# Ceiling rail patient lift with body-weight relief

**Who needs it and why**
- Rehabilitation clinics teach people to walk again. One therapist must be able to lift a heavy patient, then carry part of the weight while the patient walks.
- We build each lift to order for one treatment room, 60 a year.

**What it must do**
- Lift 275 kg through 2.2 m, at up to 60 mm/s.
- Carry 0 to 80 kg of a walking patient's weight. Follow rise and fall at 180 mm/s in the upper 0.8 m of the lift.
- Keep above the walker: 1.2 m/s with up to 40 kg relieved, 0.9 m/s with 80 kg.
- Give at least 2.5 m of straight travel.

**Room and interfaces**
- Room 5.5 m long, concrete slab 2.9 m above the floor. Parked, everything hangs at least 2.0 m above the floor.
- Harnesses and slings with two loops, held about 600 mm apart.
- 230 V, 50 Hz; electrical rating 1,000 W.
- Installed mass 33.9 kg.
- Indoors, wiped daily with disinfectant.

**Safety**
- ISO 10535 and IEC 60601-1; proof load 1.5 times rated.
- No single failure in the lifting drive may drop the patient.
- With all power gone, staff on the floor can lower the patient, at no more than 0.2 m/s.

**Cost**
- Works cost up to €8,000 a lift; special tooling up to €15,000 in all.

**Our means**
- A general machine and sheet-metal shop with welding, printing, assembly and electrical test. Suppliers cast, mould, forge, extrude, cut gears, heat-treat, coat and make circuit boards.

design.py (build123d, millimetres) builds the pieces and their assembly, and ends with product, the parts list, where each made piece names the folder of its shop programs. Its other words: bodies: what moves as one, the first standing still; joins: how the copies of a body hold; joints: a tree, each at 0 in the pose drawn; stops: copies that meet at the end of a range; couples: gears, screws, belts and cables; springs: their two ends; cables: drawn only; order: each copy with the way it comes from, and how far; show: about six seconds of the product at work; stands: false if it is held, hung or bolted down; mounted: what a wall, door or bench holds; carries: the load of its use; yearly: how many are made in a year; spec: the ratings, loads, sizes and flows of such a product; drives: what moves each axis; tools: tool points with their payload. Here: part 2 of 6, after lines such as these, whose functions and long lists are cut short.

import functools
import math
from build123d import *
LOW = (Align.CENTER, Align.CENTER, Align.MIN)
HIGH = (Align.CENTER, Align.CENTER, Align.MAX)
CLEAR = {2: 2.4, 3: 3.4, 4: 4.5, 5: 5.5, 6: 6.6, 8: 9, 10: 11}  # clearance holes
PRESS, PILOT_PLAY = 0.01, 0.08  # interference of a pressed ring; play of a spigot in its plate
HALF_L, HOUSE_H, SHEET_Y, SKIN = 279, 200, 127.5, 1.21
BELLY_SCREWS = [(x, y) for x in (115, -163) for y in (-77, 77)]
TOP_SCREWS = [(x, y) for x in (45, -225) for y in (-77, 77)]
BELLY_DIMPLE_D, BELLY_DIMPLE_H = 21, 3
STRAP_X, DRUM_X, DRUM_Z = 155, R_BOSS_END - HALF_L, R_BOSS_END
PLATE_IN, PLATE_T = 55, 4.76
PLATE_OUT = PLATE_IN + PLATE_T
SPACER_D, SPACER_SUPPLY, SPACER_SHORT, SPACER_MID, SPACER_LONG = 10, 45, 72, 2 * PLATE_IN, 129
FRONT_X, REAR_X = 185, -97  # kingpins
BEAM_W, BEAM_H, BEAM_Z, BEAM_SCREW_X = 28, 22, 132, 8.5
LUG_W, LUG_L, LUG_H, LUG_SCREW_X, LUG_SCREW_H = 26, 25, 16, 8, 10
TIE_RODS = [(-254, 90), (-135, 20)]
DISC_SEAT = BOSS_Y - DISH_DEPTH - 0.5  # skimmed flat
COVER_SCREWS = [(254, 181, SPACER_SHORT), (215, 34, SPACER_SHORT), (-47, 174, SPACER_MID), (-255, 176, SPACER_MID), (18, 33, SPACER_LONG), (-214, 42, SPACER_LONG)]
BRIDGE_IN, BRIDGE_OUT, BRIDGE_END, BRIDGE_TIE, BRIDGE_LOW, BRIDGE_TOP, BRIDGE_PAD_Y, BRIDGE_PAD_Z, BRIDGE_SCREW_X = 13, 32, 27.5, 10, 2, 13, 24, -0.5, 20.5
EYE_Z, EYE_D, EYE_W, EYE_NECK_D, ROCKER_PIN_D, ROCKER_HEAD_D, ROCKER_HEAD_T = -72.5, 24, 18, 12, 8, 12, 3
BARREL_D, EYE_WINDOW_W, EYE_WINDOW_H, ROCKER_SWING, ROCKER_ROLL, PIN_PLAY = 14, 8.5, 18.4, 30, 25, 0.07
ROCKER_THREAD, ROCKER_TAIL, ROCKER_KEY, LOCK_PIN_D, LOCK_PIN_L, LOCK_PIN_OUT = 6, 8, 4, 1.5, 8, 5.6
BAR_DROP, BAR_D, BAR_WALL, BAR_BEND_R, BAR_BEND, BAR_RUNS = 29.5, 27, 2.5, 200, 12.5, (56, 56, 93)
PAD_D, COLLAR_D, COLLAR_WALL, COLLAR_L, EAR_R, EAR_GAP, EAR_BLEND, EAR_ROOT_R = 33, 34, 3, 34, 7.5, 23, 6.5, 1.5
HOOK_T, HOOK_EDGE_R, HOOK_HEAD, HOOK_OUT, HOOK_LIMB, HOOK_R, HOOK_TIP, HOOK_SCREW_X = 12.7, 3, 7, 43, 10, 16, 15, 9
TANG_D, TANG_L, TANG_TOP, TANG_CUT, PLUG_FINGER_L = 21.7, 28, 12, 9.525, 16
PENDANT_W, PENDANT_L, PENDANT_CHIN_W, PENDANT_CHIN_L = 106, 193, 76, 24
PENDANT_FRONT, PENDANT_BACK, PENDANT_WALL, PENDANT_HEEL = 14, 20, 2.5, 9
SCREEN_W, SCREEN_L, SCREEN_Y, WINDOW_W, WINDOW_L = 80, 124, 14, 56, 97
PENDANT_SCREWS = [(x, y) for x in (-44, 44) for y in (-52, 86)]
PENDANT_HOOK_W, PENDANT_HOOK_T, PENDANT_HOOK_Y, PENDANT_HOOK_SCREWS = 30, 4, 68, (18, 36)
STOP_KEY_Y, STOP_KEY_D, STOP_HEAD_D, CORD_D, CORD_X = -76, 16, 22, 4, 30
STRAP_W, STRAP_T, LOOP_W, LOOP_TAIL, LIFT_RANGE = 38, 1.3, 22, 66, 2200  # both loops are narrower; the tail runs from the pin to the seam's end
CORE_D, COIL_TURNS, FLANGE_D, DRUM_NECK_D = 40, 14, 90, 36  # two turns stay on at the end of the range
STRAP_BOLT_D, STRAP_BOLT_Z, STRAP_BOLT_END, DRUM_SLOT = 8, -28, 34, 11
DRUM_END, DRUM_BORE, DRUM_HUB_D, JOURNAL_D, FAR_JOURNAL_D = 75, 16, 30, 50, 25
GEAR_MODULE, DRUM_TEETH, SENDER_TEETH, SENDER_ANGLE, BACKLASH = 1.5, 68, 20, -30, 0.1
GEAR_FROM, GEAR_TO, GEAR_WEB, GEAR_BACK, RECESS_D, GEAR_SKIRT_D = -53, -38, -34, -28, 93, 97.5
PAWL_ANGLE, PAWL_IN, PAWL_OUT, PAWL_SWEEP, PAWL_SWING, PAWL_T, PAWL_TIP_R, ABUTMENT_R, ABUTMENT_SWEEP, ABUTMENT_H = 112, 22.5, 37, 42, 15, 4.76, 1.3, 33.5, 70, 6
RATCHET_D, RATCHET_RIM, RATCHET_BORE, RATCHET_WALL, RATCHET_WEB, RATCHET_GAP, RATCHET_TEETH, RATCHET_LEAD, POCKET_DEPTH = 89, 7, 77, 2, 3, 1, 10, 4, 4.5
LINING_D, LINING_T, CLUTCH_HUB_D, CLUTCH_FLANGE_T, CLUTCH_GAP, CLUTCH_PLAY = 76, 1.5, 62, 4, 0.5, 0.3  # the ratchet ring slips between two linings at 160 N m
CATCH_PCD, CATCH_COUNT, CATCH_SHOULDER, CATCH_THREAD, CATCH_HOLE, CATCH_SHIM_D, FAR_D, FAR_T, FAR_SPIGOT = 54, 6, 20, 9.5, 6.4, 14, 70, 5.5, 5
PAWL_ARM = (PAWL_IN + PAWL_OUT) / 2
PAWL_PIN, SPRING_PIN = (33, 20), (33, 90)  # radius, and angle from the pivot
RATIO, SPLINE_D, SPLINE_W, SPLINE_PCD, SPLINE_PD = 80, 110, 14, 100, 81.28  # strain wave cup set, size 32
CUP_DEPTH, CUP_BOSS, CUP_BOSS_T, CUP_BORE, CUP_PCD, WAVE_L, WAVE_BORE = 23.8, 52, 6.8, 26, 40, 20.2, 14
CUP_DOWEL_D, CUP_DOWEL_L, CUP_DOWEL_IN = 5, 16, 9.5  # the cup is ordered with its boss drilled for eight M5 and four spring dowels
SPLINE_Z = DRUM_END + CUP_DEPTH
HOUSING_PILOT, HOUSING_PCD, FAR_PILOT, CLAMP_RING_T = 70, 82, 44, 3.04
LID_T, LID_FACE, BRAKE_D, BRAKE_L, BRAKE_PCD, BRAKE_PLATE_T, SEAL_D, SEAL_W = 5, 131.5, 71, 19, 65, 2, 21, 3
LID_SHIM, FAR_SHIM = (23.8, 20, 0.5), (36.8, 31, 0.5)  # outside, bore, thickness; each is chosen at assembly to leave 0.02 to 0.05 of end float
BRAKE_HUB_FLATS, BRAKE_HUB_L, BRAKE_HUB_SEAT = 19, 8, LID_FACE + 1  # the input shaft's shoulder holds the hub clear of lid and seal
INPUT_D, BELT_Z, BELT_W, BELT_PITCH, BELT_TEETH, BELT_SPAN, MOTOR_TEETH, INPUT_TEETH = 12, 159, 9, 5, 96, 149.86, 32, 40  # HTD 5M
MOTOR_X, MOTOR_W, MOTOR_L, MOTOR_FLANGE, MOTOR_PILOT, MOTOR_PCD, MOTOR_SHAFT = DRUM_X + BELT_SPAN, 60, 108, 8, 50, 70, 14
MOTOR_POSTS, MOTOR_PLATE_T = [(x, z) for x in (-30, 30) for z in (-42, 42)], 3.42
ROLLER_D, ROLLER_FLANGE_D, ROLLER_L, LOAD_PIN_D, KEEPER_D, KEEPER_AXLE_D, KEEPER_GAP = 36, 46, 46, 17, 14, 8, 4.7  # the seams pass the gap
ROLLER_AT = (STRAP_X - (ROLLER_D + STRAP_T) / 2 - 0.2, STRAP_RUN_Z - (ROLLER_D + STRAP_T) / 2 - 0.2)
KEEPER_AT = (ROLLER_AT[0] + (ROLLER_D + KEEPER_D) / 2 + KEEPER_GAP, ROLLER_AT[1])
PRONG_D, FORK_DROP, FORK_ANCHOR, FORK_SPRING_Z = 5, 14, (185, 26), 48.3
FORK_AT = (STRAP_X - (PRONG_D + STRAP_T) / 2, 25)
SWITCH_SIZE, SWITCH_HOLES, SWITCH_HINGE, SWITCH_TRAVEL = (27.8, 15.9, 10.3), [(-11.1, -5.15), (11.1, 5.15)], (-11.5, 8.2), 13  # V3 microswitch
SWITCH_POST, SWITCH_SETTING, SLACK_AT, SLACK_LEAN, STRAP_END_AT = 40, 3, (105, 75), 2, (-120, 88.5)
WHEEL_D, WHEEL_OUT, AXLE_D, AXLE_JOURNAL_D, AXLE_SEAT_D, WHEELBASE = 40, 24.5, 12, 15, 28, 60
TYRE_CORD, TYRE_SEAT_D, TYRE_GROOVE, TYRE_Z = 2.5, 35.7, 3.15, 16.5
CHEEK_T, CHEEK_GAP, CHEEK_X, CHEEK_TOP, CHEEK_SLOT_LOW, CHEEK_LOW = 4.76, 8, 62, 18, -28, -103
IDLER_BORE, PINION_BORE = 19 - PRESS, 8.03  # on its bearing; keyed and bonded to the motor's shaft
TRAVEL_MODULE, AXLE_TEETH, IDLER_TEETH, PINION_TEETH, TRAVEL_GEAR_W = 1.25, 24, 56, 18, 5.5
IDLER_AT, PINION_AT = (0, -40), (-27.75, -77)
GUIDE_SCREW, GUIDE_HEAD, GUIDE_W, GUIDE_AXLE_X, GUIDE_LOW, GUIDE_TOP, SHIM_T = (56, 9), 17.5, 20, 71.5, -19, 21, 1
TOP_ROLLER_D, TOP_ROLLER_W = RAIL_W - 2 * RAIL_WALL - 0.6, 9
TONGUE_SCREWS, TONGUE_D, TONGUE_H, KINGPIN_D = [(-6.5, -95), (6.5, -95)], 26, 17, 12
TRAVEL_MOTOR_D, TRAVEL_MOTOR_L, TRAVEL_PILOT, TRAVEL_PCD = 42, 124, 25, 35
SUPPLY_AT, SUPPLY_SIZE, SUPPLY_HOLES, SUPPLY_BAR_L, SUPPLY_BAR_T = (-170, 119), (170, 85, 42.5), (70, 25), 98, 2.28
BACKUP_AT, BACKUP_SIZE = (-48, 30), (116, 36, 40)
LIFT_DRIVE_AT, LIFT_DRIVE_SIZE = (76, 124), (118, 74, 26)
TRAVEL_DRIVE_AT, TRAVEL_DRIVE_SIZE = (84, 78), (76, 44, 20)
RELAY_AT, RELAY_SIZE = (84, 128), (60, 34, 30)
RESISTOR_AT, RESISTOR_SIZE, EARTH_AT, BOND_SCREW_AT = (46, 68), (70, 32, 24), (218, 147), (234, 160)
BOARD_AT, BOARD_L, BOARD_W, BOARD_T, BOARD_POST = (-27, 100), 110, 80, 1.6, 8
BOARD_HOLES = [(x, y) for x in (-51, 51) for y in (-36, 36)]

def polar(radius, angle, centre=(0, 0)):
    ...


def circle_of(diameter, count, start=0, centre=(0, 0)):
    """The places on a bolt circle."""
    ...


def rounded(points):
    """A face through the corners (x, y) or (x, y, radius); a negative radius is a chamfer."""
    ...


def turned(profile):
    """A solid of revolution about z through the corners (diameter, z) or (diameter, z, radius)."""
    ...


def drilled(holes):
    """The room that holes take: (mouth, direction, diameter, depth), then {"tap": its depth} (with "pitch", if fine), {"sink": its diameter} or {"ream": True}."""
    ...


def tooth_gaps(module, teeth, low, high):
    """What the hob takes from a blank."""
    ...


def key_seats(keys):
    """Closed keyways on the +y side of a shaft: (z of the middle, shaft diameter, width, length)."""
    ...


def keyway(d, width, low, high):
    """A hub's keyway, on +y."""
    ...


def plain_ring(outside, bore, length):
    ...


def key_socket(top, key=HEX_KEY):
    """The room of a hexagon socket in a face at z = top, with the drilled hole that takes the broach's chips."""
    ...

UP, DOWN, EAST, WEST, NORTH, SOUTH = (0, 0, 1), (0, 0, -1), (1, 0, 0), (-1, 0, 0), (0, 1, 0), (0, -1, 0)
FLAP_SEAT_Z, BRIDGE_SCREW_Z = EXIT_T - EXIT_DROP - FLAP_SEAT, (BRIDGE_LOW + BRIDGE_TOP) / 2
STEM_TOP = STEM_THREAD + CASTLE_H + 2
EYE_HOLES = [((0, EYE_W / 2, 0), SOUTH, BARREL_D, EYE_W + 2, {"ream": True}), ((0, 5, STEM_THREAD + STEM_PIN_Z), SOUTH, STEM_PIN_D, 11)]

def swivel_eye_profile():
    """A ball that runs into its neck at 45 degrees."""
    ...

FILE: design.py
def make_swivel_eye():
    """Origin in the ball's middle; the stem points up. The barrel turns in the bore across the bar. The rocker pin runs along the bar through a closed window,
    whose ends stop the see-saw and would hold the pin without the barrel."""
    with BuildPart() as eye:
        add(turned(swivel_eye_profile()))
        Box(2 * EYE_D, EYE_W, 4 * STEM_TOP, mode=Mode.INTERSECT)
        add(drilled(EYE_HOLES), mode=Mode.SUBTRACT)
        with BuildSketch(Plane.YZ):
            SlotOverall(EYE_WINDOW_H, EYE_WINDOW_W, rotation=90)
        extrude(amount=EYE_D, both=True, mode=Mode.SUBTRACT)
    return eye.part


BARREL_PROFILE = [(0, -EYE_W / 2), (BARREL_D - PIN_PLAY, -EYE_W / 2, -0.5), (BARREL_D - PIN_PLAY, EYE_W / 2, -0.5), (0, EYE_W / 2)]
BARREL_HOLE = [((BARREL_D / 2, 0, 0), WEST, ROCKER_PIN_D, BARREL_D + 2, {"ream": True})]


def make_rocker_barrel():
    """The cross of the joint, greased: on it the bar see-saws until an uneven load hangs under the strap."""
    with BuildPart() as barrel:
        add(turned(BARREL_PROFILE))
        add(drilled(BARREL_HOLE), mode=Mode.SUBTRACT)
    return barrel.part


def bar_half(start):
    """The tube's centre line from start to its +x end."""
    with BuildLine(Plane.XZ, mode=Mode.PRIVATE) as line:
        run = Line((start, 0), (BAR_RUNS[0], 0))
        for length in BAR_RUNS[1:]:
            bend = JernArc(run @ 1, run % 1, BAR_BEND_R, -BAR_BEND)
            run = Line(bend @ 1, bend @ 1 + (bend % 1) * length)
    return line.wire()


def bar_sweep(start, outside, inside):
    with BuildPart(mode=Mode.PRIVATE) as half:
        with BuildSketch(Plane.YZ.offset(start)):
            Circle(outside / 2)
            Circle(inside / 2, mode=Mode.SUBTRACT)
        sweep(path=bar_half(start))
    return half.part


BAR_MOUTH = Pos(bar_half(0) @ 1) * Rot(0, 2 * BAR_BEND, 0)
HOOK_SCREW_AT = (BAR_MOUTH * Pos(-HOOK_SCREW_X, BAR_D / 2, 0)).position
TUBE_HOLES = [*[((end * HOOK_SCREW_AT.X, end * BAR_D / 2, HOOK_SCREW_AT.Z), (0, -end, 0), CLEAR[6], 2 * BAR_WALL) for end in (1, -1)],
              ((0, 0, -BAR_D / 2), UP, 5, 2 * BAR_WALL, {"tap": 2 * BAR_WALL})]


def make_spreader_tube():
    """Nothing is welded to it; the collar's screw enters from below, where the tube is in compression."""
    with BuildPart() as tube:
        add(bar_sweep(0, BAR_D, BAR_D - 2 * BAR_WALL))
        mirror(about=Plane.YZ)
        add(drilled(TUBE_HOLES), mode=Mode.SUBTRACT)
    return tube.part


def make_spreader_pad():
    with BuildPart() as pad:
        add(bar_sweep(COLLAR_L / 2, PAD_D, BAR_D))
        add(drilled([((HOOK_SCREW_AT.X, PAD_D / 2, HOOK_SCREW_AT.Z), SOUTH, 11.5, PAD_D / 4)]), mode=Mode.SUBTRACT)
    return pad.part


HOOK_FLOOR, HOOK_IN = HOOK_LIMB - PAD_D / 2, HOOK_OUT - HOOK_LIMB + 0.5
HOOK_EYE = (HOOK_IN - HOOK_R, HOOK_FLOOR + HOOK_R)  # the middle of the curve that the sling lies in
HOOK_BACK = [(-TANG_L, -PAD_D / 2, 10), (HOOK_OUT, -PAD_D / 2, 25), (HOOK_OUT, 38, 25), (-HOOK_TIP, 35, 3.5)]
HOOK_BULB = [(-HOOK_TIP, 26, 5), (-4, 20, 8), (9, 29, 12)]  # it keeps a sling's loop from slipping out
HOOK_THROAT = [*HOOK_BULB, (HOOK_IN, 31, HOOK_R), (HOOK_IN, HOOK_FLOOR, HOOK_R), (HOOK_HEAD, HOOK_FLOOR, 5), (HOOK_HEAD, TANG_TOP, 5), (-TANG_L, TANG_TOP, 6)]
HOOK_HOLE = [((-HOOK_SCREW_X, 0, -HOOK_T / 2), UP, 6, HOOK_T + 3, {"tap": HOOK_T + 3})]


def make_hook():
    """Origin in the middle of the tube's mouth. Its tang lies in the bore and carries the load; the screw only keeps it in."""
    with BuildPart() as hook:
        extrude(rounded(HOOK_BACK + HOOK_THROAT), amount=HOOK_T / 2, both=True)
        fillet([edge for face in hook.faces().filter_by(Plane.XY) for edge in face.edges()], HOOK_EDGE_R)
        with BuildSketch(Plane.YZ):
            Circle(TANG_D / 2 + TANG_CUT)
            Circle(TANG_D / 2, mode=Mode.SUBTRACT)
        extrude(amount=-TANG_L, mode=Mode.SUBTRACT)
        add(drilled(HOOK_HOLE), mode=Mode.SUBTRACT)
    return hook.part


def make_tube_plug():
    """Caps tube and padding round the hook; its two fingers lie beside the tang, and the hook's screw passes through one."""
    with BuildPart() as plug:
        Cylinder(PAD_D / 2, HOOK_HEAD, align=LOW)
        fillet(plug.faces().sort_by(Axis.Z)[-1].edges(), 4)
        Cylinder(BAR_D / 2 - BAR_WALL - 0.25, PLUG_FINGER_L, align=HIGH)
        chamfer(plug.faces().sort_by(Axis.Z)[0].edges(), 0.8)
        with BuildSketch(Plane.XY.offset(HOOK_HEAD)):
            with Locations((0, TANG_TOP + 0.25)):
                RectangleRounded(HOOK_T + 0.5, PAD_D, 1, align=(Align.CENTER, Align.MAX))
        extrude(amount=-HOOK_HEAD - PLUG_FINGER_L, mode=Mode.SUBTRACT)
        add(drilled([((PAD_D / 2, 0, -HOOK_SCREW_X), WEST, CLEAR[6], PAD_D)]), mode=Mode.SUBTRACT)
    return plug.part


ROCKER_TOP, ROCKER_SHOULDER = COLLAR_L / 2 + ROCKER_HEAD_T, -COLLAR_L / 2 - 0.1
ROCKER_END, LOCK_PIN_Z = ROCKER_SHOULDER - ROCKER_TAIL, ROCKER_SHOULDER - LOCK_PIN_OUT
ROCKER_PIN_PROFILE = [(0, ROCKER_END), (ROCKER_THREAD, ROCKER_END, -0.6), (ROCKER_THREAD, ROCKER_SHOULDER), (ROCKER_PIN_D - PIN_PLAY, ROCKER_SHOULDER, -0.3), (ROCKER_PIN_D - PIN_PLAY, COLLAR_L / 2),
                      (ROCKER_HEAD_D, COLLAR_L / 2), (ROCKER_HEAD_D, ROCKER_TOP, -0.6), (0, ROCKER_TOP)]
LOCK_PIN_HOLE = [((0, ROCKER_THREAD / 2, LOCK_PIN_Z), SOUTH, LOCK_PIN_D, ROCKER_THREAD + 1)]


def make_rocker_pin():
    """Its nut is tight against the shoulder, and a spring pin stands behind the nut."""
    with BuildPart() as pin:
        add(turned(ROCKER_PIN_PROFILE))
        add(key_socket(ROCKER_TOP, ROCKER_KEY) + drilled(LOCK_PIN_HOLE), mode=Mode.SUBTRACT)
    return pin.part


COLLAR_BORE, BORE_RISE = COLLAR_D - 2 * COLLAR_WALL, 1  # the bore lies high, so that the wall is thickest where the bar bears
COLLAR_HOLE = [((0, 0, -COLLAR_D / 2), UP, CLEAR[5], 2 * COLLAR_WALL)]
EAR_HOLE = [((COLLAR_L / 2, 0, BAR_DROP), WEST, ROCKER_PIN_D, COLLAR_L + 2, {"ream": True})]


def collar_outline():
    """Collar and ears, seen along the bar."""
    with BuildSketch(mode=Mode.PRIVATE) as outline:
        Circle(COLLAR_D / 2)
        SlotCenterPoint((0, BAR_DROP / 2), (0, BAR_DROP), 2 * EAR_R)
        fillet(outline.vertices().filter_by_position(Axis.Y, 1, COLLAR_D / 2), EAR_BLEND)
    return outline.sketch


def make_collar():
    """One piece with the clevis's ears, so that no weld carries the patient; the bore is wide enough to pass the tube's bends."""
    with BuildPart() as collar:
        with BuildSketch(Plane.YZ):
            add(collar_outline())
            with Locations((0, BORE_RISE)):
                Circle(COLLAR_BORE / 2, mode=Mode.SUBTRACT)
        extrude(amount=COLLAR_L / 2, both=True)
        with BuildSketch(Plane.XZ):
            with Locations((0, COLLAR_D / 2)):
                RectangleRounded(EAR_GAP, BAR_DROP, EAR_ROOT_R, align=(Align.CENTER, Align.MIN))
        extrude(amount=COLLAR_D, both=True, mode=Mode.SUBTRACT)
        add(drilled(EAR_HOLE + COLLAR_HOLE), mode=Mode.SUBTRACT)
    return collar.part


# ---------------------------------------------------------------- pendant

def pendant_plan(inset):
    a, b, chin = PENDANT_W / 2 - inset, PENDANT_L / 2 - inset, PENDANT_CHIN_W / 2 - inset
    jaw = PENDANT_CHIN_L - PENDANT_L / 2 + inset
    half = [(chin, -b, 12 - inset), (chin, jaw - 6 - inset / 2, 3 + inset), (a, jaw + 8 - inset / 2, 14 - inset), (a, b, 12 - inset)]
    return rounded(half + [(-x, y, r) for x, y, r in reversed(half)])


def pendant_half(depth, inset):
    """One half of the case from the parting at z = 0, up or down; with inset, the room inside it."""
    with BuildPart(mode=Mode.PRIVATE) as half:
        with BuildSketch():
            add(pendant_plan(inset))
        extrude(amount=depth - math.copysign(inset, depth))
        fillet(half.faces().sort_by(Axis.Z)[-1 if depth > 0 else 0].edges(), 7 - inset)
    return half.part


DISPLAY_SCREWS = [(x, SCREEN_Y + y) for x in (-31, 31) for y in (-56, 56)]
DISPLAY_Z = PENDANT_FRONT - PENDANT_WALL - 6


def make_pendant_front():
    inside = PENDANT_FRONT - PENDANT_WALL
    with BuildPart() as front:
        add(pendant_half(PENDANT_FRONT, 0))
        add(pendant_half(PENDANT_FRONT, PENDANT_WALL), mode=Mode.SUBTRACT)
        with Locations(*PENDANT_SCREWS):
            Cylinder(4, inside + 0.5, align=LOW)
            Cylinder(1.15, 10.5, align=LOW, mode=Mode.SUBTRACT)
        with Locations(*[(x, y, DISPLAY_Z) for x, y in DISPLAY_SCREWS]):
            Cylinder(3.5, inside - DISPLAY_Z + 0.5, align=LOW)
            Cylinder(0.85, 6, align=LOW, mode=Mode.SUBTRACT)
        with BuildSketch(Plane.XY.offset(PENDANT_FRONT)):
            with Locations((0, SCREEN_Y)):
                RectangleRounded(SCREEN_W, SCREEN_L, 3)
        extrude(amount=-1, mode=Mode.SUBTRACT)
        with BuildSketch(Plane.XY.offset(PENDANT_FRONT)):
            with Locations((0, SCREEN_Y)):
                RectangleRounded(WINDOW_W, WINDOW_L, 1)
            with Locations((0, STOP_KEY_Y)):
                Circle(STOP_KEY_D / 2 + 0.2)
        extrude(amount=-PENDANT_WALL, mode=Mode.SUBTRACT)
    return front.part


def make_pendant_back():
    heel_y, heel_l, heel_w = 19 - PENDANT_L / 2, 34, PENDANT_CHIN_W - 4
    with BuildPart() as back:
        add(pendant_half(-PENDANT_BACK, 0))
        with BuildPart(mode=Mode.ADD) as heel:
            with BuildSketch(Plane.XY.offset(-8)):
                with Locations((0, heel_y)):
                    RectangleRounded(heel_w, heel_l, 10)
            extrude(amount=8 - PENDANT_BACK - PENDANT_HEEL)
            fillet(heel.faces().sort_by(Axis.Z)[0].edges(), 5)
        add(pendant_half(-PENDANT_BACK, PENDANT_WALL), mode=Mode.SUBTRACT)
        with BuildSketch(Plane.XY.offset(-8)):
            with Locations((0, heel_y)):
                RectangleRounded(heel_w - 8, heel_l - 8, 6)
        extrude(amount=8 + 1.5 * PENDANT_WALL - PENDANT_BACK - PENDANT_HEEL, mode=Mode.SUBTRACT)
        with Locations(*PENDANT_SCREWS):
            Cylinder(5, PENDANT_BACK - 2, align=HIGH)
            Cylinder(1.65, PENDANT_BACK, align=HIGH, mode=Mode.SUBTRACT)
        with Locations(*[(x, y, -3) for x, y in PENDANT_SCREWS]):
            Cylinder(3.3, PENDANT_BACK, align=HIGH, mode=Mode.SUBTRACT)
        with Locations(*[(0, y, -PENDANT_BACK) for y in PENDANT_HOOK_SCREWS]):
            Cylinder(4.5, 12, align=LOW)
            Cylinder(1.15, 10, align=LOW, mode=Mode.SUBTRACT)
        add(drilled([((CORD_X, PENDANT_L / 2, -7), SOUTH, 8.2, PENDANT_WALL + 1)]), mode=Mode.SUBTRACT)
    return back.part


HOOK_GRIP = PAD_D / 2 - 0.4  # it squeezes the padding
HOOK_SEAT = HOOK_GRIP + PENDANT_HOOK_T  # from the pendant's back to the bar's middle


def make_pendant_hook():
    """Origin in the middle of the bar that it hangs on."""
    r, t, foot = HOOK_GRIP, PENDANT_HOOK_T, PENDANT_HOOK_SCREWS[0] - PENDANT_HOOK_Y - 8
    with BuildPart() as hook:
        with BuildSketch(Plane.YZ):
            Circle(r + t)
            Circle(r, mode=Mode.SUBTRACT)
            Rectangle(4 * r, 4 * r, align=(Align.MAX, Align.CENTER), mode=Mode.SUBTRACT)
            add(rounded([(0, r), (0, r + t), (foot, r + t), (foot, r, 2)]))
            add(rounded([(0, -r), (-18, -r, 1.9), (-18, -r - t, 1.9), (0, -r - t)]))
        extrude(amount=PENDANT_HOOK_W / 2, both=True)
        add(drilled([((0, y - PENDANT_HOOK_Y, r), UP, 3.3, t) for y in PENDANT_HOOK_SCREWS]), mode=Mode.SUBTRACT)
    return hook.part


# ---------------------------------------------------------------- chassis

PLATE_OUTLINE = [(-186, 7, 6), (114, 7, 10), (126, BRIDGE_LOW, 10), (184, BRIDGE_LOW, 6), (196, 19, 10), (227, 23, 10), (227, 45, 10), (182, 58, 16), (207, 122, 20), (268, 176, 8), (256, 194, 8), (200, 148, 20),
                 (74, 148, 10), (62, 196, 6), (28, 196, 6), (16, 148, 10), (-30, 148, 8), (-38, 184, 8), (-56, 184, 8), (-64, 148, 8), (-84, 148, 8), (-91, 178, 8), (-109, 178, 8),
                 (-118, 148, 12), (-196, 150, 16), (-208, 196, 6), (-244, 196, 10), (-268, 178, 9), (-234, 134, 20), (-265, 100, 10), (-265, 80, 10), (-246, 61, 8), (-230, 56, 8), (-224, 31, 9), (-196, 34, 10)]
BOTH_WINDOWS = [[(142, 66, 6), (170, 66, 6), (189, 116, 6), (142, 116, 6)], [(30, 150, 4), (60, 150, 4), (53, 178, 4), (37, 178, 4)], [(-229, 148, 4), (-208, 148, 4), (-215, 178, 4), (-229, 178, 4)],
                [(-183, 24, 5), (-146, 24, 5), (-146, 42, 5), (-183, 42, 5)]]
NEAR_WINDOWS = [*BOTH_WINDOWS, [(-122, 20, 5), (6, 20, 5), (6, 44, 5), (-122, 44, 5)], [(30, 20, 5), (64, 20, 5), (64, 46, 5), (30, 46, 5)], [(-101, 60, 5), (-78, 60, 5), (-78, 114, 5), (-101, 114, 5)],
                [(-68, 64, 4), (2, 64, 4), (2, 130, 4), (-68, 130, 4)], [(30, 92, 6), (122, 92, 6), (122, 134, 6), (30, 134, 6)]]
FAR_WINDOWS = [*BOTH_WINDOWS, [(-93, 20, 5), (-3, 20, 5), (-3, 44, 5), (-93, 44, 5)], [(52, 22, 5), (112, 22, 5), (112, 44, 5), (52, 44, 5)],
               [(-70, 62, 6), (16, 62, 6), (16, 130, 6), (-70, 130, 6)], [(58, 62, 6), (110, 62, 6), (110, 118, 6), (58, 118, 6)]]
DRUM_AT = (DRUM_X, DRUM_Z)
SENDER_AT = polar(GEAR_MODULE * (DRUM_TEETH + SENDER_TEETH) / 2, SENDER_ANGLE, DRUM_AT)
LUG_LOW, LUG_TOP = BELLY_DIMPLE_H + SKIN, HOUSE_H - SKIN
LUGS = [(x, LUG_LOW, 1) for x, y in BELLY_SCREWS if y > 0] + [(x, LUG_TOP, -1) for x, y in TOP_SCREWS if y > 0]  # x, seat, way into the lug
LUG_SCREWS = [(x + dx, z + way * LUG_SCREW_H) for x, z, way in LUGS for dx in (-LUG_SCREW_X, LUG_SCREW_X)]
BEAM_SCREWS = [(x + dx, BEAM_Z) for x in (FRONT_X, REAR_X) for dx in (-BEAM_SCREW_X, BEAM_SCREW_X)]
BRIDGE_SCREWS = [(STRAP_X + side * BRIDGE_SCREW_X, BRIDGE_SCREW_Z) for side in (-1, 1)]
MOTOR_SPACERS = [(MOTOR_X + x, DRUM_Z + z) for x, z in MOTOR_POSTS]
SUPPLY_SPACERS = [(SUPPLY_AT[0] + i * SUPPLY_HOLES[0], SUPPLY_AT[1] + k * SUPPLY_BAR_L / 2) for i in (-1, 1) for k in (-1, 1)]
BOARD_SCREWS = [(BOARD_AT[0] + x, BOARD_AT[1] + y) for x, y in BOARD_HOLES]
SWITCHES = [SLACK_AT, STRAP_END_AT]  # both hang above the strap: slack, it sags away from the first; as the drum empties, it rises against the second
SWITCH_WAYS = (1, -1)  # along x: the first one's lever points to the roller, where the taut strap hardly rises as the drum empties; the second one's points to the drum
SWITCH_SCREWS = [(x + way * u, z - v) for (x, z), way in zip(SWITCHES, SWITCH_WAYS) for u, v in SWITCH_HOLES]
HOUSING_SCREWS, CATCH_SCREWS = circle_of(HOUSING_PCD, 12, 15), circle_of(CATCH_PCD, CATCH_COUNT)
round_drum = lambda places: [(DRUM_X + x, DRUM_Z + z) for x, z in places]
LOAD_PIN_KEEP = polar(19, 90, ROLLER_AT)


def end_holes(centre, size):
    """The two screws in the ears of a drive, relay or resistor."""
    return [(centre[0] + side * (size[0] / 2 - 4.5), centre[1]) for side in (-1, 1)]

def plate_holes(near):
    """Holes of a chassis plate: cut by the laser (place, diameter), bored (place, diameter), and drilled."""
    cut = [(p[:2], CLEAR[5]) for p in COVER_SCREWS + TIE_RODS + BRIDGE_SCREWS] + [(p, CLEAR[6]) for p in BEAM_SCREWS] + [(p, CLEAR[4]) for p in LUG_SCREWS + [KEEPER_AT]]
    if near:
        cut += [(p, CLEAR[5]) for p in MOTOR_SPACERS + round_drum(HOUSING_SCREWS)] + [(FORK_AT, 7.3)]
        small, tapped = [], end_holes(LIFT_DRIVE_AT, LIFT_DRIVE_SIZE) + end_holes(RESISTOR_AT, RESISTOR_SIZE)
    else:
        cut += [(p, CLEAR[5]) for p in SUPPLY_SPACERS]
        small, tapped = BOARD_SCREWS + circle_of(30, 3, SENDER_ANGLE, SENDER_AT), [LOAD_PIN_KEEP, EARTH_AT, BOND_SCREW_AT]
        tapped += end_holes(TRAVEL_DRIVE_AT, TRAVEL_DRIVE_SIZE) + end_holes(RELAY_AT, RELAY_SIZE) + end_holes(BACKUP_AT, BACKUP_SIZE)
    bored = [(DRUM_AT, HOUSING_PILOT if near else FAR_PILOT), (ROLLER_AT, LOAD_PIN_D)] + ([] if near else [(SENDER_AT, 20)])
    through = PLATE_T + 2
    holes = [((*p, PLATE_T), DOWN, CLEAR[3], through) for p in small] + [((*p, PLATE_T), DOWN, 4, through, {"tap": through}) for p in tapped]
    holes += [] if near else [((*p, PLATE_T), DOWN, CATCH_HOLE, through) for p in round_drum(CATCH_SCREWS)]
    return cut, bored, holes + [((x, BEAM_Z, PLATE_T), DOWN, 5, through, {"ream": True}) for x in (FRONT_X, REAR_X)] + [((*FORK_ANCHOR, PLATE_T), DOWN, 2, through, {"ream": True})] * near


def plate_blank(near):
    with BuildSketch(mode=Mode.PRIVATE) as blank:
        add(rounded(PLATE_OUTLINE))
        for window in NEAR_WINDOWS if near else FAR_WINDOWS:
            add(rounded(window), mode=Mode.SUBTRACT)
        for place, d in plate_holes(near)[0]:
            with Locations(place):
                Circle(d / 2, mode=Mode.SUBTRACT)
    return blank.sketch


def switch_slots():
    """Each strap switch is set up or down in them."""
    with BuildSketch(mode=Mode.PRIVATE) as slots:
        with Locations(*SWITCH_SCREWS):
            SlotCenterToCenter(SWITCH_SETTING, CLEAR[3], rotation=90)
    return slots.sketch


def chassis_plate(near):
    with BuildPart() as plate:
        extrude(plate_blank(near), amount=PLATE_T)
        if near:
            extrude(switch_slots(), amount=PLATE_T, dir=UP, mode=Mode.SUBTRACT)
        add(drilled([((*p, PLATE_T), DOWN, d, PLATE_T) for p, d in plate_holes(near)[1]] + plate_holes(near)[2]), mode=Mode.SUBTRACT)
    return plate.part


def make_near_plate():
    return chassis_plate(True)


def make_far_plate():
    return chassis_plate(False)


BEAM_HOLES = [hole for side in (-1, 1) for hole in (*[((x, side * PLATE_IN, 0), (0, -side, 0), 6, 17, {"tap": 13}) for x in (-BEAM_SCREW_X, BEAM_SCREW_X)],
                                                    ((0, side * PLATE_IN, 0), (0, -side, 0), 5, 9, {"ream": True}))]
KINGPIN_BUSH_D = KINGPIN_D + 2


def make_cross_beam():
    with BuildPart() as beam:
        Box(BEAM_W, 2 * PLATE_IN, BEAM_H)
        Cylinder(KINGPIN_BUSH_D / 2, BEAM_H, mode=Mode.SUBTRACT)
        add(drilled(BEAM_HOLES), mode=Mode.SUBTRACT)
    return beam.part


LUG_HOLE_Y = abs(BELLY_SCREWS[0][1]) - PLATE_OUT
LUG_HOLES = [((0, LUG_HOLE_Y, 0), UP, 5, LUG_H + 2, {"tap": LUG_H + 2}), *[((x, 0, LUG_SCREW_H), NORTH, 4, 11.5, {"tap": 9}) for x in (-LUG_SCREW_X, LUG_SCREW_X)]]


def make_cover_lug():
    """z = 0 lies on the cover, y = 0 on the chassis plate."""
    with BuildPart() as lug:
        Box(LUG_W, LUG_L, LUG_H, align=(Align.CENTER, Align.MIN, Align.MIN))
        add(drilled(LUG_HOLES), mode=Mode.SUBTRACT)
    return lug.part


def rod_profile(d, length):
    return [(0, 0), (d, 0, -0.4), (d, length, -0.4), (0, length)]


def rod_holes(length, thread):
    return [((0, 0, z), way, thread, 3 * thread - 1, {"tap": 2 * thread}) for z, way in ((0, UP), (length, DOWN))]


def spacer(length):
    with BuildPart() as rod:
        add(turned(rod_profile(SPACER_D, length)))
        add(drilled(rod_holes(length, 5)), mode=Mode.SUBTRACT)
    return rod.part


def make_supply_spacer():
    return spacer(SPACER_SUPPLY)


def make_short_spacer():
    return spacer(SPACER_SHORT)


def make_middle_spacer():
    return spacer(SPACER_MID)


def make_long_spacer():
    return spacer(SPACER_LONG)


def make_supply_bar():
    with BuildPart() as bar:
        with BuildSketch():
            SlotCenterToCenter(SUPPLY_BAR_L, 16, rotation=90)
            with GridLocations(0, SUPPLY_BAR_L, 1, 2):
                Circle(CLEAR[5] / 2, mode=Mode.SUBTRACT)
            with GridLocations(0, 2 * SUPPLY_HOLES[1], 1, 2):
                Circle(CLEAR[4] / 2, mode=Mode.SUBTRACT)
        extrude(amount=SUPPLY_BAR_T)
    return bar.part


def make_control_board():
    with BuildPart() as board:
        with BuildSketch():
            Rectangle(BOARD_L, BOARD_W)
            with Locations(*BOARD_HOLES):
                Circle(1.6, mode=Mode.SUBTRACT)
        extrude(amount=BOARD_T)
    return board.part


# ---------------------------------------------------------------- winch

DRUM_GEAR_D, STRAP_ROOM, SPIGOT_END = GEAR_MODULE * (DRUM_TEETH + 2), STRAP_W / 2 + 1, DRUM_END + 4
DRUM_PROFILE = [(DRUM_BORE, -PLATE_IN - 7.5), (FAR_JOURNAL_D + PRESS, -PLATE_IN - 7.5, -0.5), (FAR_JOURNAL_D + PRESS, -PLATE_IN), (DRUM_HUB_D, -PLATE_IN), (DRUM_HUB_D, GEAR_FROM),
                (DRUM_GEAR_D, GEAR_FROM), (DRUM_GEAR_D, GEAR_TO), (GEAR_SKIRT_D, GEAR_TO), (GEAR_SKIRT_D, GEAR_BACK), (DRUM_NECK_D, GEAR_BACK), (DRUM_NECK_D, -STRAP_ROOM - 3), (FLANGE_D, -STRAP_ROOM - 3),
                (FLANGE_D, -STRAP_ROOM), (CORE_D, -STRAP_ROOM), (CORE_D, STRAP_ROOM), (FLANGE_D, STRAP_ROOM), (FLANGE_D, STRAP_ROOM + 3), (DRUM_NECK_D, STRAP_ROOM + 3), (DRUM_NECK_D, PLATE_IN - 5),
                (JOURNAL_D + 4, PLATE_IN - 5), (JOURNAL_D + 4, PLATE_IN), (JOURNAL_D + PRESS, PLATE_IN), (JOURNAL_D + PRESS, PLATE_IN + 7.5), (JOURNAL_D - 0.5, PLATE_IN + 9), (JOURNAL_D - 0.5, DRUM_END, -0.5),
                (CUP_BORE - 0.02, DRUM_END), (CUP_BORE - 0.02, SPIGOT_END, -0.5), (19 - PRESS, SPIGOT_END, -0.3), (19 - PRESS, SPIGOT_END - 5), (DRUM_BORE, SPIGOT_END - 5),
                (DRUM_BORE, STRAP_BOLT_END), (STRAP_BOLT_D, STRAP_BOLT_END), (STRAP_BOLT_D, 0), (STRAP_BOLT_D + 0.5, 0), (STRAP_BOLT_D + 0.5, STRAP_BOLT_Z), (DRUM_BORE, STRAP_BOLT_Z)]
PAWL_PIVOT = polar(PAWL_ARM, PAWL_ANGLE)
SPRING_ANCHOR, SPRING_HOOK = polar(SPRING_PIN[0], PAWL_ANGLE + SPRING_PIN[1]), polar(PAWL_PIN[0], PAWL_ANGLE + PAWL_PIN[1])
CUP_DOWELS = circle_of(CUP_PCD, 4, 22.5)  # they take a snatch that the screws' grip doesn't, and give to the holes' scatter
DRUM_HOLES = [*[((*p, DRUM_END), DOWN, 5, 15, {"tap": 12}) for p in circle_of(CUP_PCD, 8)], *[((*p, DRUM_END), DOWN, CUP_DOWEL_D, CUP_DOWEL_IN + 1) for p in CUP_DOWELS],
              ((*PAWL_PIVOT, GEAR_WEB), UP, 5, 7.6, {"tap": 7.6}), ((*SPRING_ANCHOR, GEAR_WEB), UP, 2, 4.6, {"ream": True})]


def recess_island():
    """The boss that the pawl lies on, with the abutment whose seat takes its heel, so that the pivot screw carries no blow."""
    hub_r, seat_r = PAWL_IN, PAWL_OUT - PAWL_ARM + 0.1
    with BuildSketch(mode=Mode.PRIVATE) as island:
        Polygon((0, 0), *[polar(2 * ABUTMENT_R, PAWL_ANGLE - ABUTMENT_SWEEP * k / 2) for k in (2, 1, 0)], align=None)
        Circle(ABUTMENT_R, mode=Mode.INTERSECT)
        with Locations(*[polar(hub_r + seat_r, PAWL_ANGLE - back) for back in (0, ABUTMENT_SWEEP)]):
            Circle(seat_r, mode=Mode.SUBTRACT)
        Circle(hub_r)
    return island.sketch


def make_drum():
    """One piece with its flanges and the gear, whose recessed face takes the overspeed pawl and the ratchet ring. The strap's bolt comes out through the far journal."""
    with BuildPart() as drum:
        add(turned(DRUM_PROFILE))
        with BuildSketch(Plane.XY.offset(GEAR_FROM)):
            Circle(RECESS_D / 2)
            Circle(DRUM_HUB_D / 2, mode=Mode.SUBTRACT)
        extrude(amount=GEAR_WEB - GEAR_FROM, mode=Mode.SUBTRACT)
        with BuildSketch(Plane.XY.offset(GEAR_WEB)):
            add(recess_island())
            Circle(DRUM_HUB_D / 2, mode=Mode.SUBTRACT)
        extrude(amount=-ABUTMENT_H)
        with BuildSketch(Plane((0, -DRUM_SLOT / 2, 0), UP, NORTH)):
            SlotOverall(STRAP_W + 1, DRUM_SLOT)
        extrude(amount=CORE_D, mode=Mode.SUBTRACT)
        add(drilled(DRUM_HOLES), mode=Mode.SUBTRACT)
        add(tooth_gaps(GEAR_MODULE, DRUM_TEETH, GEAR_FROM, GEAR_TO), mode=Mode.SUBTRACT)
    return drum.part


PAWL_HOLES = [((PAWL_ARM, 0, PAWL_T), DOWN, 6.4, PAWL_T + 2), ((*polar(*PAWL_PIN), PAWL_T), DOWN, 2, PAWL_T + 1.5, {"ream": True})]


def pawl_blank():
    """Origin on the drum's axis; it lies on the boss and points the way the drum pays out."""
    hub = PAWL_IN
    with BuildSketch(mode=Mode.PRIVATE) as blank:
        with BuildLine():
            ThreePointArc(*[polar(hub, PAWL_SWEEP * k / 2) for k in range(3)])
            ThreePointArc(*[polar(PAWL_OUT, PAWL_SWEEP * k / 2) for k in range(3)])
            Line(polar(hub, PAWL_SWEEP), polar(PAWL_OUT, PAWL_SWEEP))
            ThreePointArc((hub, 0), ((hub + PAWL_OUT) / 2, (hub - PAWL_OUT) / 2), (PAWL_OUT, 0))
        make_face()
        fillet(blank.vertices().sort_by_distance((*polar(PAWL_OUT, PAWL_SWEEP), 0))[0], PAWL_TIP_R)
    return blank.sketch


def make_overspeed_pawl():
    with BuildPart() as pawl:
        extrude(pawl_blank(), amount=PAWL_T, dir=UP)
        add(drilled(PAWL_HOLES), mode=Mode.SUBTRACT)
    return pawl.part


WEB_TO, RATCHET_TOP = LINING_T + RATCHET_WEB, PLATE_IN + GEAR_WEB - RATCHET_GAP  # from the far plate's inner face
RATCHET_CUP_D, RATCHET_HOLE, RIM_FROM = RATCHET_BORE + 2 * RATCHET_WALL, CLUTCH_HUB_D + CLUTCH_PLAY, RATCHET_TOP - RATCHET_RIM
RATCHET_PROFILE = [(RATCHET_HOLE, LINING_T, -0.3), (RATCHET_CUP_D, LINING_T, -0.5), (RATCHET_CUP_D, RIM_FROM, 1), (RATCHET_D, RIM_FROM, -0.5), (RATCHET_D, RATCHET_TOP, -0.5),
                   (RATCHET_BORE, RATCHET_TOP), (RATCHET_BORE, WEB_TO, 0.4), (RATCHET_HOLE, WEB_TO, -0.3)]


def ratchet_pockets():
    """Each pocket is the pawl as it stands swung out, and a little on. The tooth's face hooks its tip: it lets go only when the drum is wound back."""
    swung = Rot(0, 0, PAWL_ANGLE) * Pos(PAWL_ARM, 0) * Rot(0, 0, -PAWL_SWING) * Pos(-PAWL_ARM, 0)
    corner = lambda r, angle, on=0: tuple((Rot(0, 0, on) * swung * Pos(polar(r, angle))).position)[:2]
    with BuildSketch(mode=Mode.PRIVATE) as pocket:
        with BuildLine():
            ThreePointArc(*[corner(PAWL_OUT, PAWL_SWEEP * k / 2) for k in range(3)])
            ThreePointArc(*[corner(PAWL_OUT, PAWL_SWEEP, RATCHET_LEAD * k / 2) for k in range(3)])
            Polyline(corner(PAWL_OUT, PAWL_SWEEP, RATCHET_LEAD), corner(PAWL_IN, PAWL_SWEEP, RATCHET_LEAD), corner(PAWL_OUT, 0))
        make_face()
        fillet(pocket.vertices().sort_by_distance((0, 0, 0))[-2:], PAWL_TIP_R)
    with BuildSketch(mode=Mode.PRIVATE) as pockets:
        Circle(RATCHET_BORE / 2)
        with PolarLocations(0, RATCHET_TEETH):
            add(pocket.sketch)
    return pockets.sketch


def make_ratchet_ring():
    """A cup in the gear's recess, with its teeth round the pawl. Its web is clamped between two linings, so that a caught fall slides to rest."""
    with BuildPart() as ring:
        add(turned(RATCHET_PROFILE))
        with BuildSketch(Plane.XY.offset(RATCHET_TOP)):
            add(ratchet_pockets())
        extrude(amount=-POCKET_DEPTH, mode=Mode.SUBTRACT)
    return ring.part


CLUTCH_FLANGE = WEB_TO + LINING_T
CLUTCH_TOP = CLUTCH_FLANGE + CLUTCH_FLANGE_T
CLUTCH_PROFILE = [(FAR_PILOT, CLUTCH_GAP, -0.5), (CLUTCH_HUB_D, CLUTCH_GAP, -0.3), (CLUTCH_HUB_D, CLUTCH_FLANGE), (LINING_D, CLUTCH_FLANGE), (LINING_D, CLUTCH_TOP, -0.5), (FAR_PILOT, CLUTCH_TOP)]
CLUTCH_HOLES = [((*p, CLUTCH_GAP), UP, 5, CLUTCH_TOP + 1, {"tap": CLUTCH_TOP + 1}) for p in CATCH_SCREWS]


def make_clutch_hub():
    """Sprung screws draw it along the bearing housing's spigot toward the far plate, and keep it from turning. The ratchet ring turns on its hard-anodised neck, on a dry film of MoS2."""
    with BuildPart() as hub:
        add(turned(CLUTCH_PROFILE))
        add(drilled(CLUTCH_HOLES), mode=Mode.SUBTRACT)
    return hub.part


SPRING_D, SPRING_WIRE, SPRING_FREE = 3.2, 0.2, 17  # holds one and a half times the pawl's weight, and lets it out from twice the drum's top speed
SPRING_L = math.dist(SPRING_ANCHOR, SPRING_HOOK) - 2


def make_pawl_spring():
    with BuildPart() as spring:
        add(plain_ring(SPRING_D, SPRING_D - 2 * SPRING_WIRE, SPRING_L))
    return spring.part


RIM_D = SPLINE_D + 6
HOUSING_PROFILE = [(65, PLATE_IN, -0.4), (HOUSING_PILOT - PILOT_PLAY, PLATE_IN, -0.4), (HOUSING_PILOT - PILOT_PLAY, PLATE_OUT), (HOUSING_PCD + 10, PLATE_OUT, -0.5), (HOUSING_PCD + 10, SPLINE_Z - 9),
                   (RIM_D, SPLINE_Z - 9, -0.5), (RIM_D, SPLINE_Z + 4, -0.5), (SPLINE_D, SPLINE_Z + 4, -0.5), (SPLINE_D, SPLINE_Z), (84, SPLINE_Z, -0.5), (84, DRUM_END - 1),
                   (60, DRUM_END - 1), (60, PLATE_IN + 7), (65, PLATE_IN + 7)]  # the bearing's standing ring slides in
HOUSING_HOLES = [*[((*p, PLATE_OUT), UP, 5, 11.5, {"tap": 9}) for p in HOUSING_SCREWS], *[((*p, SPLINE_Z), DOWN, 5, 12, {"tap": 12}) for p in circle_of(SPLINE_PCD, 12)]]


def make_reducer_housing():
    with BuildPart() as housing:
        add(turned(HOUSING_PROFILE))
        add(drilled(HOUSING_HOLES), mode=Mode.SUBTRACT)
    return housing.part


SPLINE_END, WAVE_END = SPLINE_Z + SPLINE_W, SPLINE_Z + WAVE_L
LID_BEARING = WAVE_END + 1.5
LID_SHOULDER, SEAL_Z = LID_BEARING + 5 + LID_SHIM[2], LID_FACE - SEAL_W - 0.3
LID_PROFILE = [(SPLINE_D, SPLINE_END - 4, -0.5), (RIM_D, SPLINE_END - 4, -0.5), (RIM_D, SPLINE_END + LID_T, -0.5), (BRAKE_D + 2, SPLINE_END + LID_T), (BRAKE_D + 2, LID_FACE, -0.5),
               (SEAL_D, LID_FACE, -0.3), (SEAL_D, SEAL_Z), (19, SEAL_Z), (19, LID_SHOULDER), (24, LID_SHOULDER), (24, LID_BEARING, -0.3), (56, LID_BEARING), (56, SPLINE_END + 1), (84, SPLINE_END + 1),
               (84, SPLINE_END), (SPLINE_D, SPLINE_END)]
LID_HOLES = [*[((*p, SPLINE_END + LID_T), DOWN, CLEAR[5], LID_T + 2) for p in circle_of(SPLINE_PCD, 12)], *[((*p, LID_FACE), DOWN, 3, 10, {"tap": 7.5}) for p in circle_of(BRAKE_PCD, 3, 90)]]


def make_reducer_lid():
    """Its shoulder and shim take the wave generator's thrust. A shaft seal keeps the grease off the brake; lid and housing are bedded on the circular spline with liquid gasket."""
    with BuildPart() as lid:
        add(turned(LID_PROFILE))
        add(drilled(LID_HOLES), mode=Mode.SUBTRACT)
    return lid.part


FAR_SHOULDER = 7 + FAR_SHIM[2] - PLATE_T
FAR_END = -PLATE_T - FAR_SPIGOT
FAR_PROFILE = [(37, FAR_END, -0.4), (FAR_PILOT - PILOT_PLAY, FAR_END, -0.4), (FAR_PILOT - PILOT_PLAY, 0), (FAR_D, 0, -0.5), (FAR_D, FAR_T, -0.5), (31, FAR_T), (31, FAR_SHOULDER), (37, FAR_SHOULDER)]
FAR_HOLES = [((-x, y, 0), UP, CATCH_HOLE, FAR_T + 1) for x, y in CATCH_SCREWS]


def make_bearing_housing():
    """The clutch's springs hold it on the far plate. Its shoulder and shim locate the drum against the flexspline's thrust."""
    with BuildPart() as housing:
        add(turned(FAR_PROFILE))
        add(drilled(FAR_HOLES), mode=Mode.SUBTRACT)
    return housing.part


def make_clamp_ring():
    with BuildPart() as ring:
        with BuildSketch():
            Circle(CUP_BOSS / 2)
            Circle(CUP_BORE / 2, mode=Mode.SUBTRACT)
            with PolarLocations(CUP_PCD / 2, 8):
                Circle(CLEAR[5] / 2, mode=Mode.SUBTRACT)
        extrude(amount=CLAMP_RING_T)
    return ring.part


INPUT_END = DISC_SEAT - 1.5
INPUT_PROFILE = [(0, SPIGOT_END - 5), (10, SPIGOT_END - 5, -0.5), (10, SPIGOT_END), (WAVE_BORE, SPIGOT_END, -0.5), (WAVE_BORE, SPLINE_Z - 1.1), (13.4, SPLINE_Z - 1.1), (13.4, SPLINE_Z), (WAVE_BORE, SPLINE_Z),
                 (WAVE_BORE, WAVE_END), (18, WAVE_END), (18, LID_BEARING), (15 + PRESS, LID_BEARING), (15 + PRESS, BRAKE_HUB_SEAT, -0.5), (INPUT_D, BRAKE_HUB_SEAT), (INPUT_D, INPUT_END, -0.5), (0, INPUT_END)]
INPUT_KEYS = [(SPLINE_Z + 10, WAVE_BORE, 5, 16), (LID_FACE + 8, INPUT_D, 4, 8), (BELT_Z + 3, INPUT_D, 4, 16)]


def make_input_shaft():
    """With the brake released by hand, the load turns it. If the gearing jams, a key in its end does."""
    with BuildPart() as shaft:
        add(turned(INPUT_PROFILE))
        add(key_socket(INPUT_END), mode=Mode.SUBTRACT)
        add(key_seats(INPUT_KEYS), mode=Mode.SUBTRACT)
    return shaft.part


def make_motor_plate():
    """The slots set the belt's tension."""
    with BuildPart() as plate:
        with BuildSketch():
            RectangleRounded(82, 100, 8)
            Circle(MOTOR_PILOT / 2 + 0.1, mode=Mode.SUBTRACT)
            with Locations(*circle_of(MOTOR_PCD, 4, 45)):
                Circle(CLEAR[5] / 2, mode=Mode.SUBTRACT)
            with Locations(*MOTOR_POSTS):
                SlotCenterToCenter(5, CLEAR[5], mode=Mode.SUBTRACT)
        extrude(amount=MOTOR_PLATE_T)
    return plate.part


SENDER_D = GEAR_MODULE * (SENDER_TEETH + 2)
SENDER_PROFILE = [(6, GEAR_FROM + 1, -0.3), (SENDER_D, GEAR_FROM + 1), (SENDER_D, GEAR_TO - 4), (18, GEAR_TO - 4), (18, GEAR_TO + 4, -0.5), (6, GEAR_TO + 4, -0.3)]
SENDER_HOLE = [((9, 0, GEAR_TO), WEST, 3, 8, {"tap": 8})]


def make_height_pinion():
    with BuildPart() as pinion:
        add(turned(SENDER_PROFILE))
        add(drilled(SENDER_HOLE), mode=Mode.SUBTRACT)
        add(tooth_gaps(GEAR_MODULE, SENDER_TEETH, GEAR_FROM + 1, GEAR_TO - 4), mode=Mode.SUBTRACT)
    return pinion.part


def mirrored(half):
    """A profile that is the same at both ends, from its +z half."""
    return half + [(d, -z, *rest) for d, z, *rest in reversed(half)]


ROLLER_PROFILE = mirrored([(ROLLER_D, STRAP_ROOM), (ROLLER_FLANGE_D, STRAP_ROOM), (ROLLER_FLANGE_D, ROLLER_L / 2, -0.5), (30 - PRESS, ROLLER_L / 2, -0.4), (30 - PRESS, ROLLER_L / 2 - 7), (26, ROLLER_L / 2 - 7)])
SLEEVE_L = PLATE_IN - ROLLER_L / 2
SLEEVE_PROFILE = [(LOAD_PIN_D + 0.2, 0), (21, 0, -0.3), (21, SLEEVE_L, -0.3), (LOAD_PIN_D + 0.2, SLEEVE_L)]
KEEPER_L = STRAP_W + 1
KEEPER_CLIP = ROLLER_L / 2 + 1
KEEPER_AXLE_PROFILE = mirrored([(KEEPER_AXLE_D, KEEPER_CLIP), (7.6, KEEPER_CLIP), (7.6, KEEPER_CLIP + 0.9), (KEEPER_AXLE_D, KEEPER_CLIP + 0.9), (KEEPER_AXLE_D, PLATE_IN, -0.4), (0, PLATE_IN)])
KEEPER_AXLE_HOLES = [((0, 0, side * PLATE_IN), (0, 0, -side), 4, 12, {"tap": 9}) for side in (-1, 1)]
KEEPER_PROFILE = mirrored([(KEEPER_D, KEEPER_L / 2), (KEEPER_D - 3.5, KEEPER_L / 2), (KEEPER_D - 3.5, KEEPER_CLIP - 0.2), (KEEPER_AXLE_D + 0.1, KEEPER_CLIP - 0.2)])


def make_strap_roller():
    with BuildPart() as roller:
        add(turned(ROLLER_PROFILE))
    return roller.part


def make_roller_sleeve():
    with BuildPart() as sleeve:
        add(turned(SLEEVE_PROFILE))
    return sleeve.part


def make_keeper_roller():
    with BuildPart() as roller:
        add(turned(KEEPER_PROFILE))
    return roller.part


def make_keeper_axle():
    with BuildPart() as axle:
        add(turned(KEEPER_AXLE_PROFILE))
        add(drilled(KEEPER_AXLE_HOLES), mode=Mode.SUBTRACT)
    return axle.part


FORK_HUB = (27, 37)  # from, to


PRONG_NECK_D, PRONG_FROM = 3, -STRAP_ROOM - 2
PRONG_PROFILE = [(0, PRONG_FROM), (PRONG_D, PRONG_FROM, 1.5), (PRONG_D, FORK_SPRING_Z - 1), (PRONG_NECK_D, FORK_SPRING_Z - 1), (PRONG_NECK_D, FORK_SPRING_Z + 1), (PRONG_D, FORK_SPRING_Z + 1),
                 (PRONG_D, FORK_SPRING_Z + 3, -0.5), (0, FORK_SPRING_Z + 3)]


def make_angle_fork():
    """A spring holds its one prong against the strap, which it follows without play; origin on the sensor's axis."""
    with BuildPart() as fork:
        with BuildSketch(Plane.XY.offset(FORK_HUB[0])):
            Circle(5.5)
            Rectangle(PRONG_D - 0.5, FORK_DROP, align=(Align.CENTER, Align.MAX))
        extrude(amount=FORK_HUB[1] - FORK_HUB[0])
        with Locations((0, -FORK_DROP)):
            add(turned(PRONG_PROFILE))
        with BuildSketch(Plane.XY.offset(FORK_HUB[0])):
            Circle(3.1)
            with Locations((0, 4.55)):
                Rectangle(6, 6, mode=Mode.SUBTRACT)
        extrude(amount=FORK_HUB[1] - FORK_HUB[0], mode=Mode.SUBTRACT)
    return fork.part


PRONG_AT = (FORK_AT[0], FORK_AT[1] - FORK_DROP)
FORK_SPRING_D, FORK_SPRING_WIRE, FORK_SPRING_FREE = 4, 0.3, 18  # 0.7 N on the strap
FORK_SPRING_L = math.dist(FORK_ANCHOR, PRONG_AT) - 1 - PRONG_D / 2


def make_fork_spring():
    with BuildPart() as spring:
        add(plain_ring(FORK_SPRING_D, FORK_SPRING_D - 2 * FORK_SPRING_WIRE, FORK_SPRING_L))
    return spring.part


# ---------------------------------------------------------------- carriage

CHEEK_OUT = CHEEK_GAP / 2 + CHEEK_T
AXLE_BEARING_IN, WHEEL_IN, WHEEL_HUB, WHEEL_CLIP = CHEEK_OUT - 5.5, 10.2, 11, WHEEL_OUT - 3
AXLES = [(-WHEELBASE / 2, 0), (WHEELBASE / 2, 0)]
GUIDE_SCREWS = [(side * GUIDE_SCREW[0], up * GUIDE_SCREW[1]) for side in (-1, 1) for up in (-1, 1)]
TRAVEL_SCREWS = circle_of(TRAVEL_PCD, 4, 45, PINION_AT)


def cheek_holes(driven):
    """Bored (place, diameter), and drilled."""
    through = CHEEK_T + 2
    holes = [((*p, CHEEK_T), DOWN, CLEAR[4], through) for p in GUIDE_SCREWS] + [((*p, CHEEK_T), DOWN, 5.1, through) for p in TONGUE_SCREWS]
    if driven:
        holes += [((*IDLER_AT, CHEEK_T), DOWN, 6, through, {"ream": True})] + [((*p, CHEEK_T), DOWN, CLEAR[3], through, {"sink": 6.8}) for p in TRAVEL_SCREWS]
    return [(p, AXLE_SEAT_D - PRESS) for p in AXLES] + [(PINION_AT, TRAVEL_PILOT)] * driven, holes


def cheek_blank(driven):
    foot = TONGUE_D / 2 + 1
    right = [(foot, CHEEK_LOW, 4), (foot, -58, 15), (CHEEK_X, CHEEK_SLOT_LOW, 4), (CHEEK_X, CHEEK_TOP, 2)]
    left = [(-CHEEK_X, CHEEK_TOP, 2), (-CHEEK_X, CHEEK_SLOT_LOW, 4), (-50, -40, 10), (-50, CHEEK_LOW, 16)] if driven else [(-x, z, r) for x, z, r in reversed(right)]
    return rounded(right + left)


def cheek(driven):
    bored, holes = cheek_holes(driven)
    with BuildPart() as plate:
        extrude(cheek_blank(driven), amount=CHEEK_T)
        add(drilled([((*p, CHEEK_T), DOWN, d, CHEEK_T) for p, d in bored] + holes), mode=Mode.SUBTRACT)
    return plate.part


def make_drive_cheek():
    return cheek(True)


def make_plain_cheek():
    return cheek(False)


def axle_profile(driven):
    collar = AXLE_JOURNAL_D + 2
    gear = [(TRAVEL_MODULE * (AXLE_TEETH + 2), TRAVEL_GEAR_W / 2), (collar, TRAVEL_GEAR_W / 2)] * driven
    return mirrored(gear + [(collar, AXLE_BEARING_IN), (AXLE_JOURNAL_D, AXLE_BEARING_IN), (AXLE_JOURNAL_D, WHEEL_HUB, -0.3), (AXLE_D, WHEEL_HUB), (AXLE_D, WHEEL_CLIP), (11.5, WHEEL_CLIP),
                            (11.5, WHEEL_CLIP + 1.1), (AXLE_D, WHEEL_CLIP + 1.1), (AXLE_D, WHEEL_OUT, -0.5), (0, WHEEL_OUT)])


AXLE_KEYS = [(side * (WHEEL_HUB + WHEEL_CLIP) / 2, AXLE_D, 4, 8) for side in (-1, 1)]


def make_drive_axle():
    with BuildPart() as axle:
        add(turned(axle_profile(True)))
        add(key_seats(AXLE_KEYS), mode=Mode.SUBTRACT)
        add(tooth_gaps(TRAVEL_MODULE, AXLE_TEETH, -TRAVEL_GEAR_W / 2, TRAVEL_GEAR_W / 2), mode=Mode.SUBTRACT)
    return axle.part


def make_plain_axle():
    with BuildPart() as axle:
        add(turned(axle_profile(False)))
        add(key_seats(AXLE_KEYS), mode=Mode.SUBTRACT)
    return axle.part


def wheel_profile(driven):
    low, high = TYRE_Z - TYRE_GROOVE / 2, TYRE_Z + TYRE_GROOVE / 2
    groove = [(WHEEL_D, low), (TYRE_SEAT_D, low), (TYRE_SEAT_D, high), (WHEEL_D, high)] * driven
    return [(AXLE_D + 0.03, WHEEL_HUB, -0.3), (32, WHEEL_HUB), (32, WHEEL_IN), (WHEEL_D, WHEEL_IN, -0.5), *groove, (WHEEL_D, WHEEL_OUT, -2.2), (23, WHEEL_OUT), (23, WHEEL_CLIP), (AXLE_D + 0.03, WHEEL_CLIP)]


def rail_wheel(driven):
    with BuildPart() as wheel:
        add(turned(wheel_profile(driven)))
        add(keyway(AXLE_D, 4, WHEEL_IN, WHEEL_OUT), mode=Mode.SUBTRACT)
    return wheel.part


def make_drive_wheel():
    """The pressure rollers squeeze its tyre down to the tread, so that it grips while the lift is empty; the tread carries the load."""
    return rail_wheel(True)


def make_rail_wheel():
    return rail_wheel(False)


def gear_profile(teeth, bore):
    return mirrored([(TRAVEL_MODULE * (teeth + 2), TRAVEL_GEAR_W / 2), (bore, TRAVEL_GEAR_W / 2, -0.3)])


IDLER_HOLES = [((*p, TRAVEL_GEAR_W / 2), DOWN, 14, TRAVEL_GEAR_W + 2) for p in circle_of(42, 6)]

def make_idler_gear():
    with BuildPart() as gear:
        add(turned(gear_profile(IDLER_TEETH, IDLER_BORE)))
        add(drilled(IDLER_HOLES), mode=Mode.SUBTRACT)
        add(tooth_gaps(TRAVEL_MODULE, IDLER_TEETH, -TRAVEL_GEAR_W / 2, TRAVEL_GEAR_W / 2), mode=Mode.SUBTRACT)
    return gear.part


def make_travel_pinion():
    with BuildPart() as gear:
        add(turned(gear_profile(PINION_TEETH, PINION_BORE)))
        add(keyway(8, 2, -TRAVEL_GEAR_W / 2, TRAVEL_GEAR_W / 2), mode=Mode.SUBTRACT)
        add(tooth_gaps(TRAVEL_MODULE, PINION_TEETH, -TRAVEL_GEAR_W / 2, TRAVEL_GEAR_W / 2), mode=Mode.SUBTRACT)
    return gear.part


GUIDE_FROM = CHEEK_X - 12
GUIDE_HOLES = [*[((x, -CHEEK_GAP / 2, z), NORTH, CLEAR[4], CHEEK_GAP + 2) for x, z in GUIDE_SCREWS if x > 0],
               *[((GUIDE_AXLE_X, 0, z), way, 6, 14, {"tap": 11}) for z, way in ((GUIDE_LOW, UP), (GUIDE_TOP, DOWN))]]


def make_bogie_guide():
    """Keeps the cheeks apart and meets the end stop's buffer. A bearing under it runs in the rail's slot, a roller on top between the rail's walls: the two take a sideways pull."""
    with BuildPart() as guide:
        with Locations((CHEEK_X, 0, GUIDE_LOW)):
            Box(GUIDE_HEAD, GUIDE_W, GUIDE_TOP - GUIDE_LOW, align=(Align.MIN, Align.CENTER, Align.MIN))
            Box(CHEEK_X - GUIDE_FROM, CHEEK_GAP, GUIDE_TOP - GUIDE_LOW, align=(Align.MAX, Align.CENTER, Align.MIN))
        add(drilled(GUIDE_HOLES), mode=Mode.SUBTRACT)
    return guide.part


TOP_ROLLER_BORE = 19 - 8 * PRESS
TOP_ROLLER_PROFILE = [(TOP_ROLLER_BORE, 0, -0.4), (TOP_ROLLER_D, 0, -0.8), (TOP_ROLLER_D, TOP_ROLLER_W, -0.8), (16, TOP_ROLLER_W), (16, 6), (TOP_ROLLER_BORE, 6)]
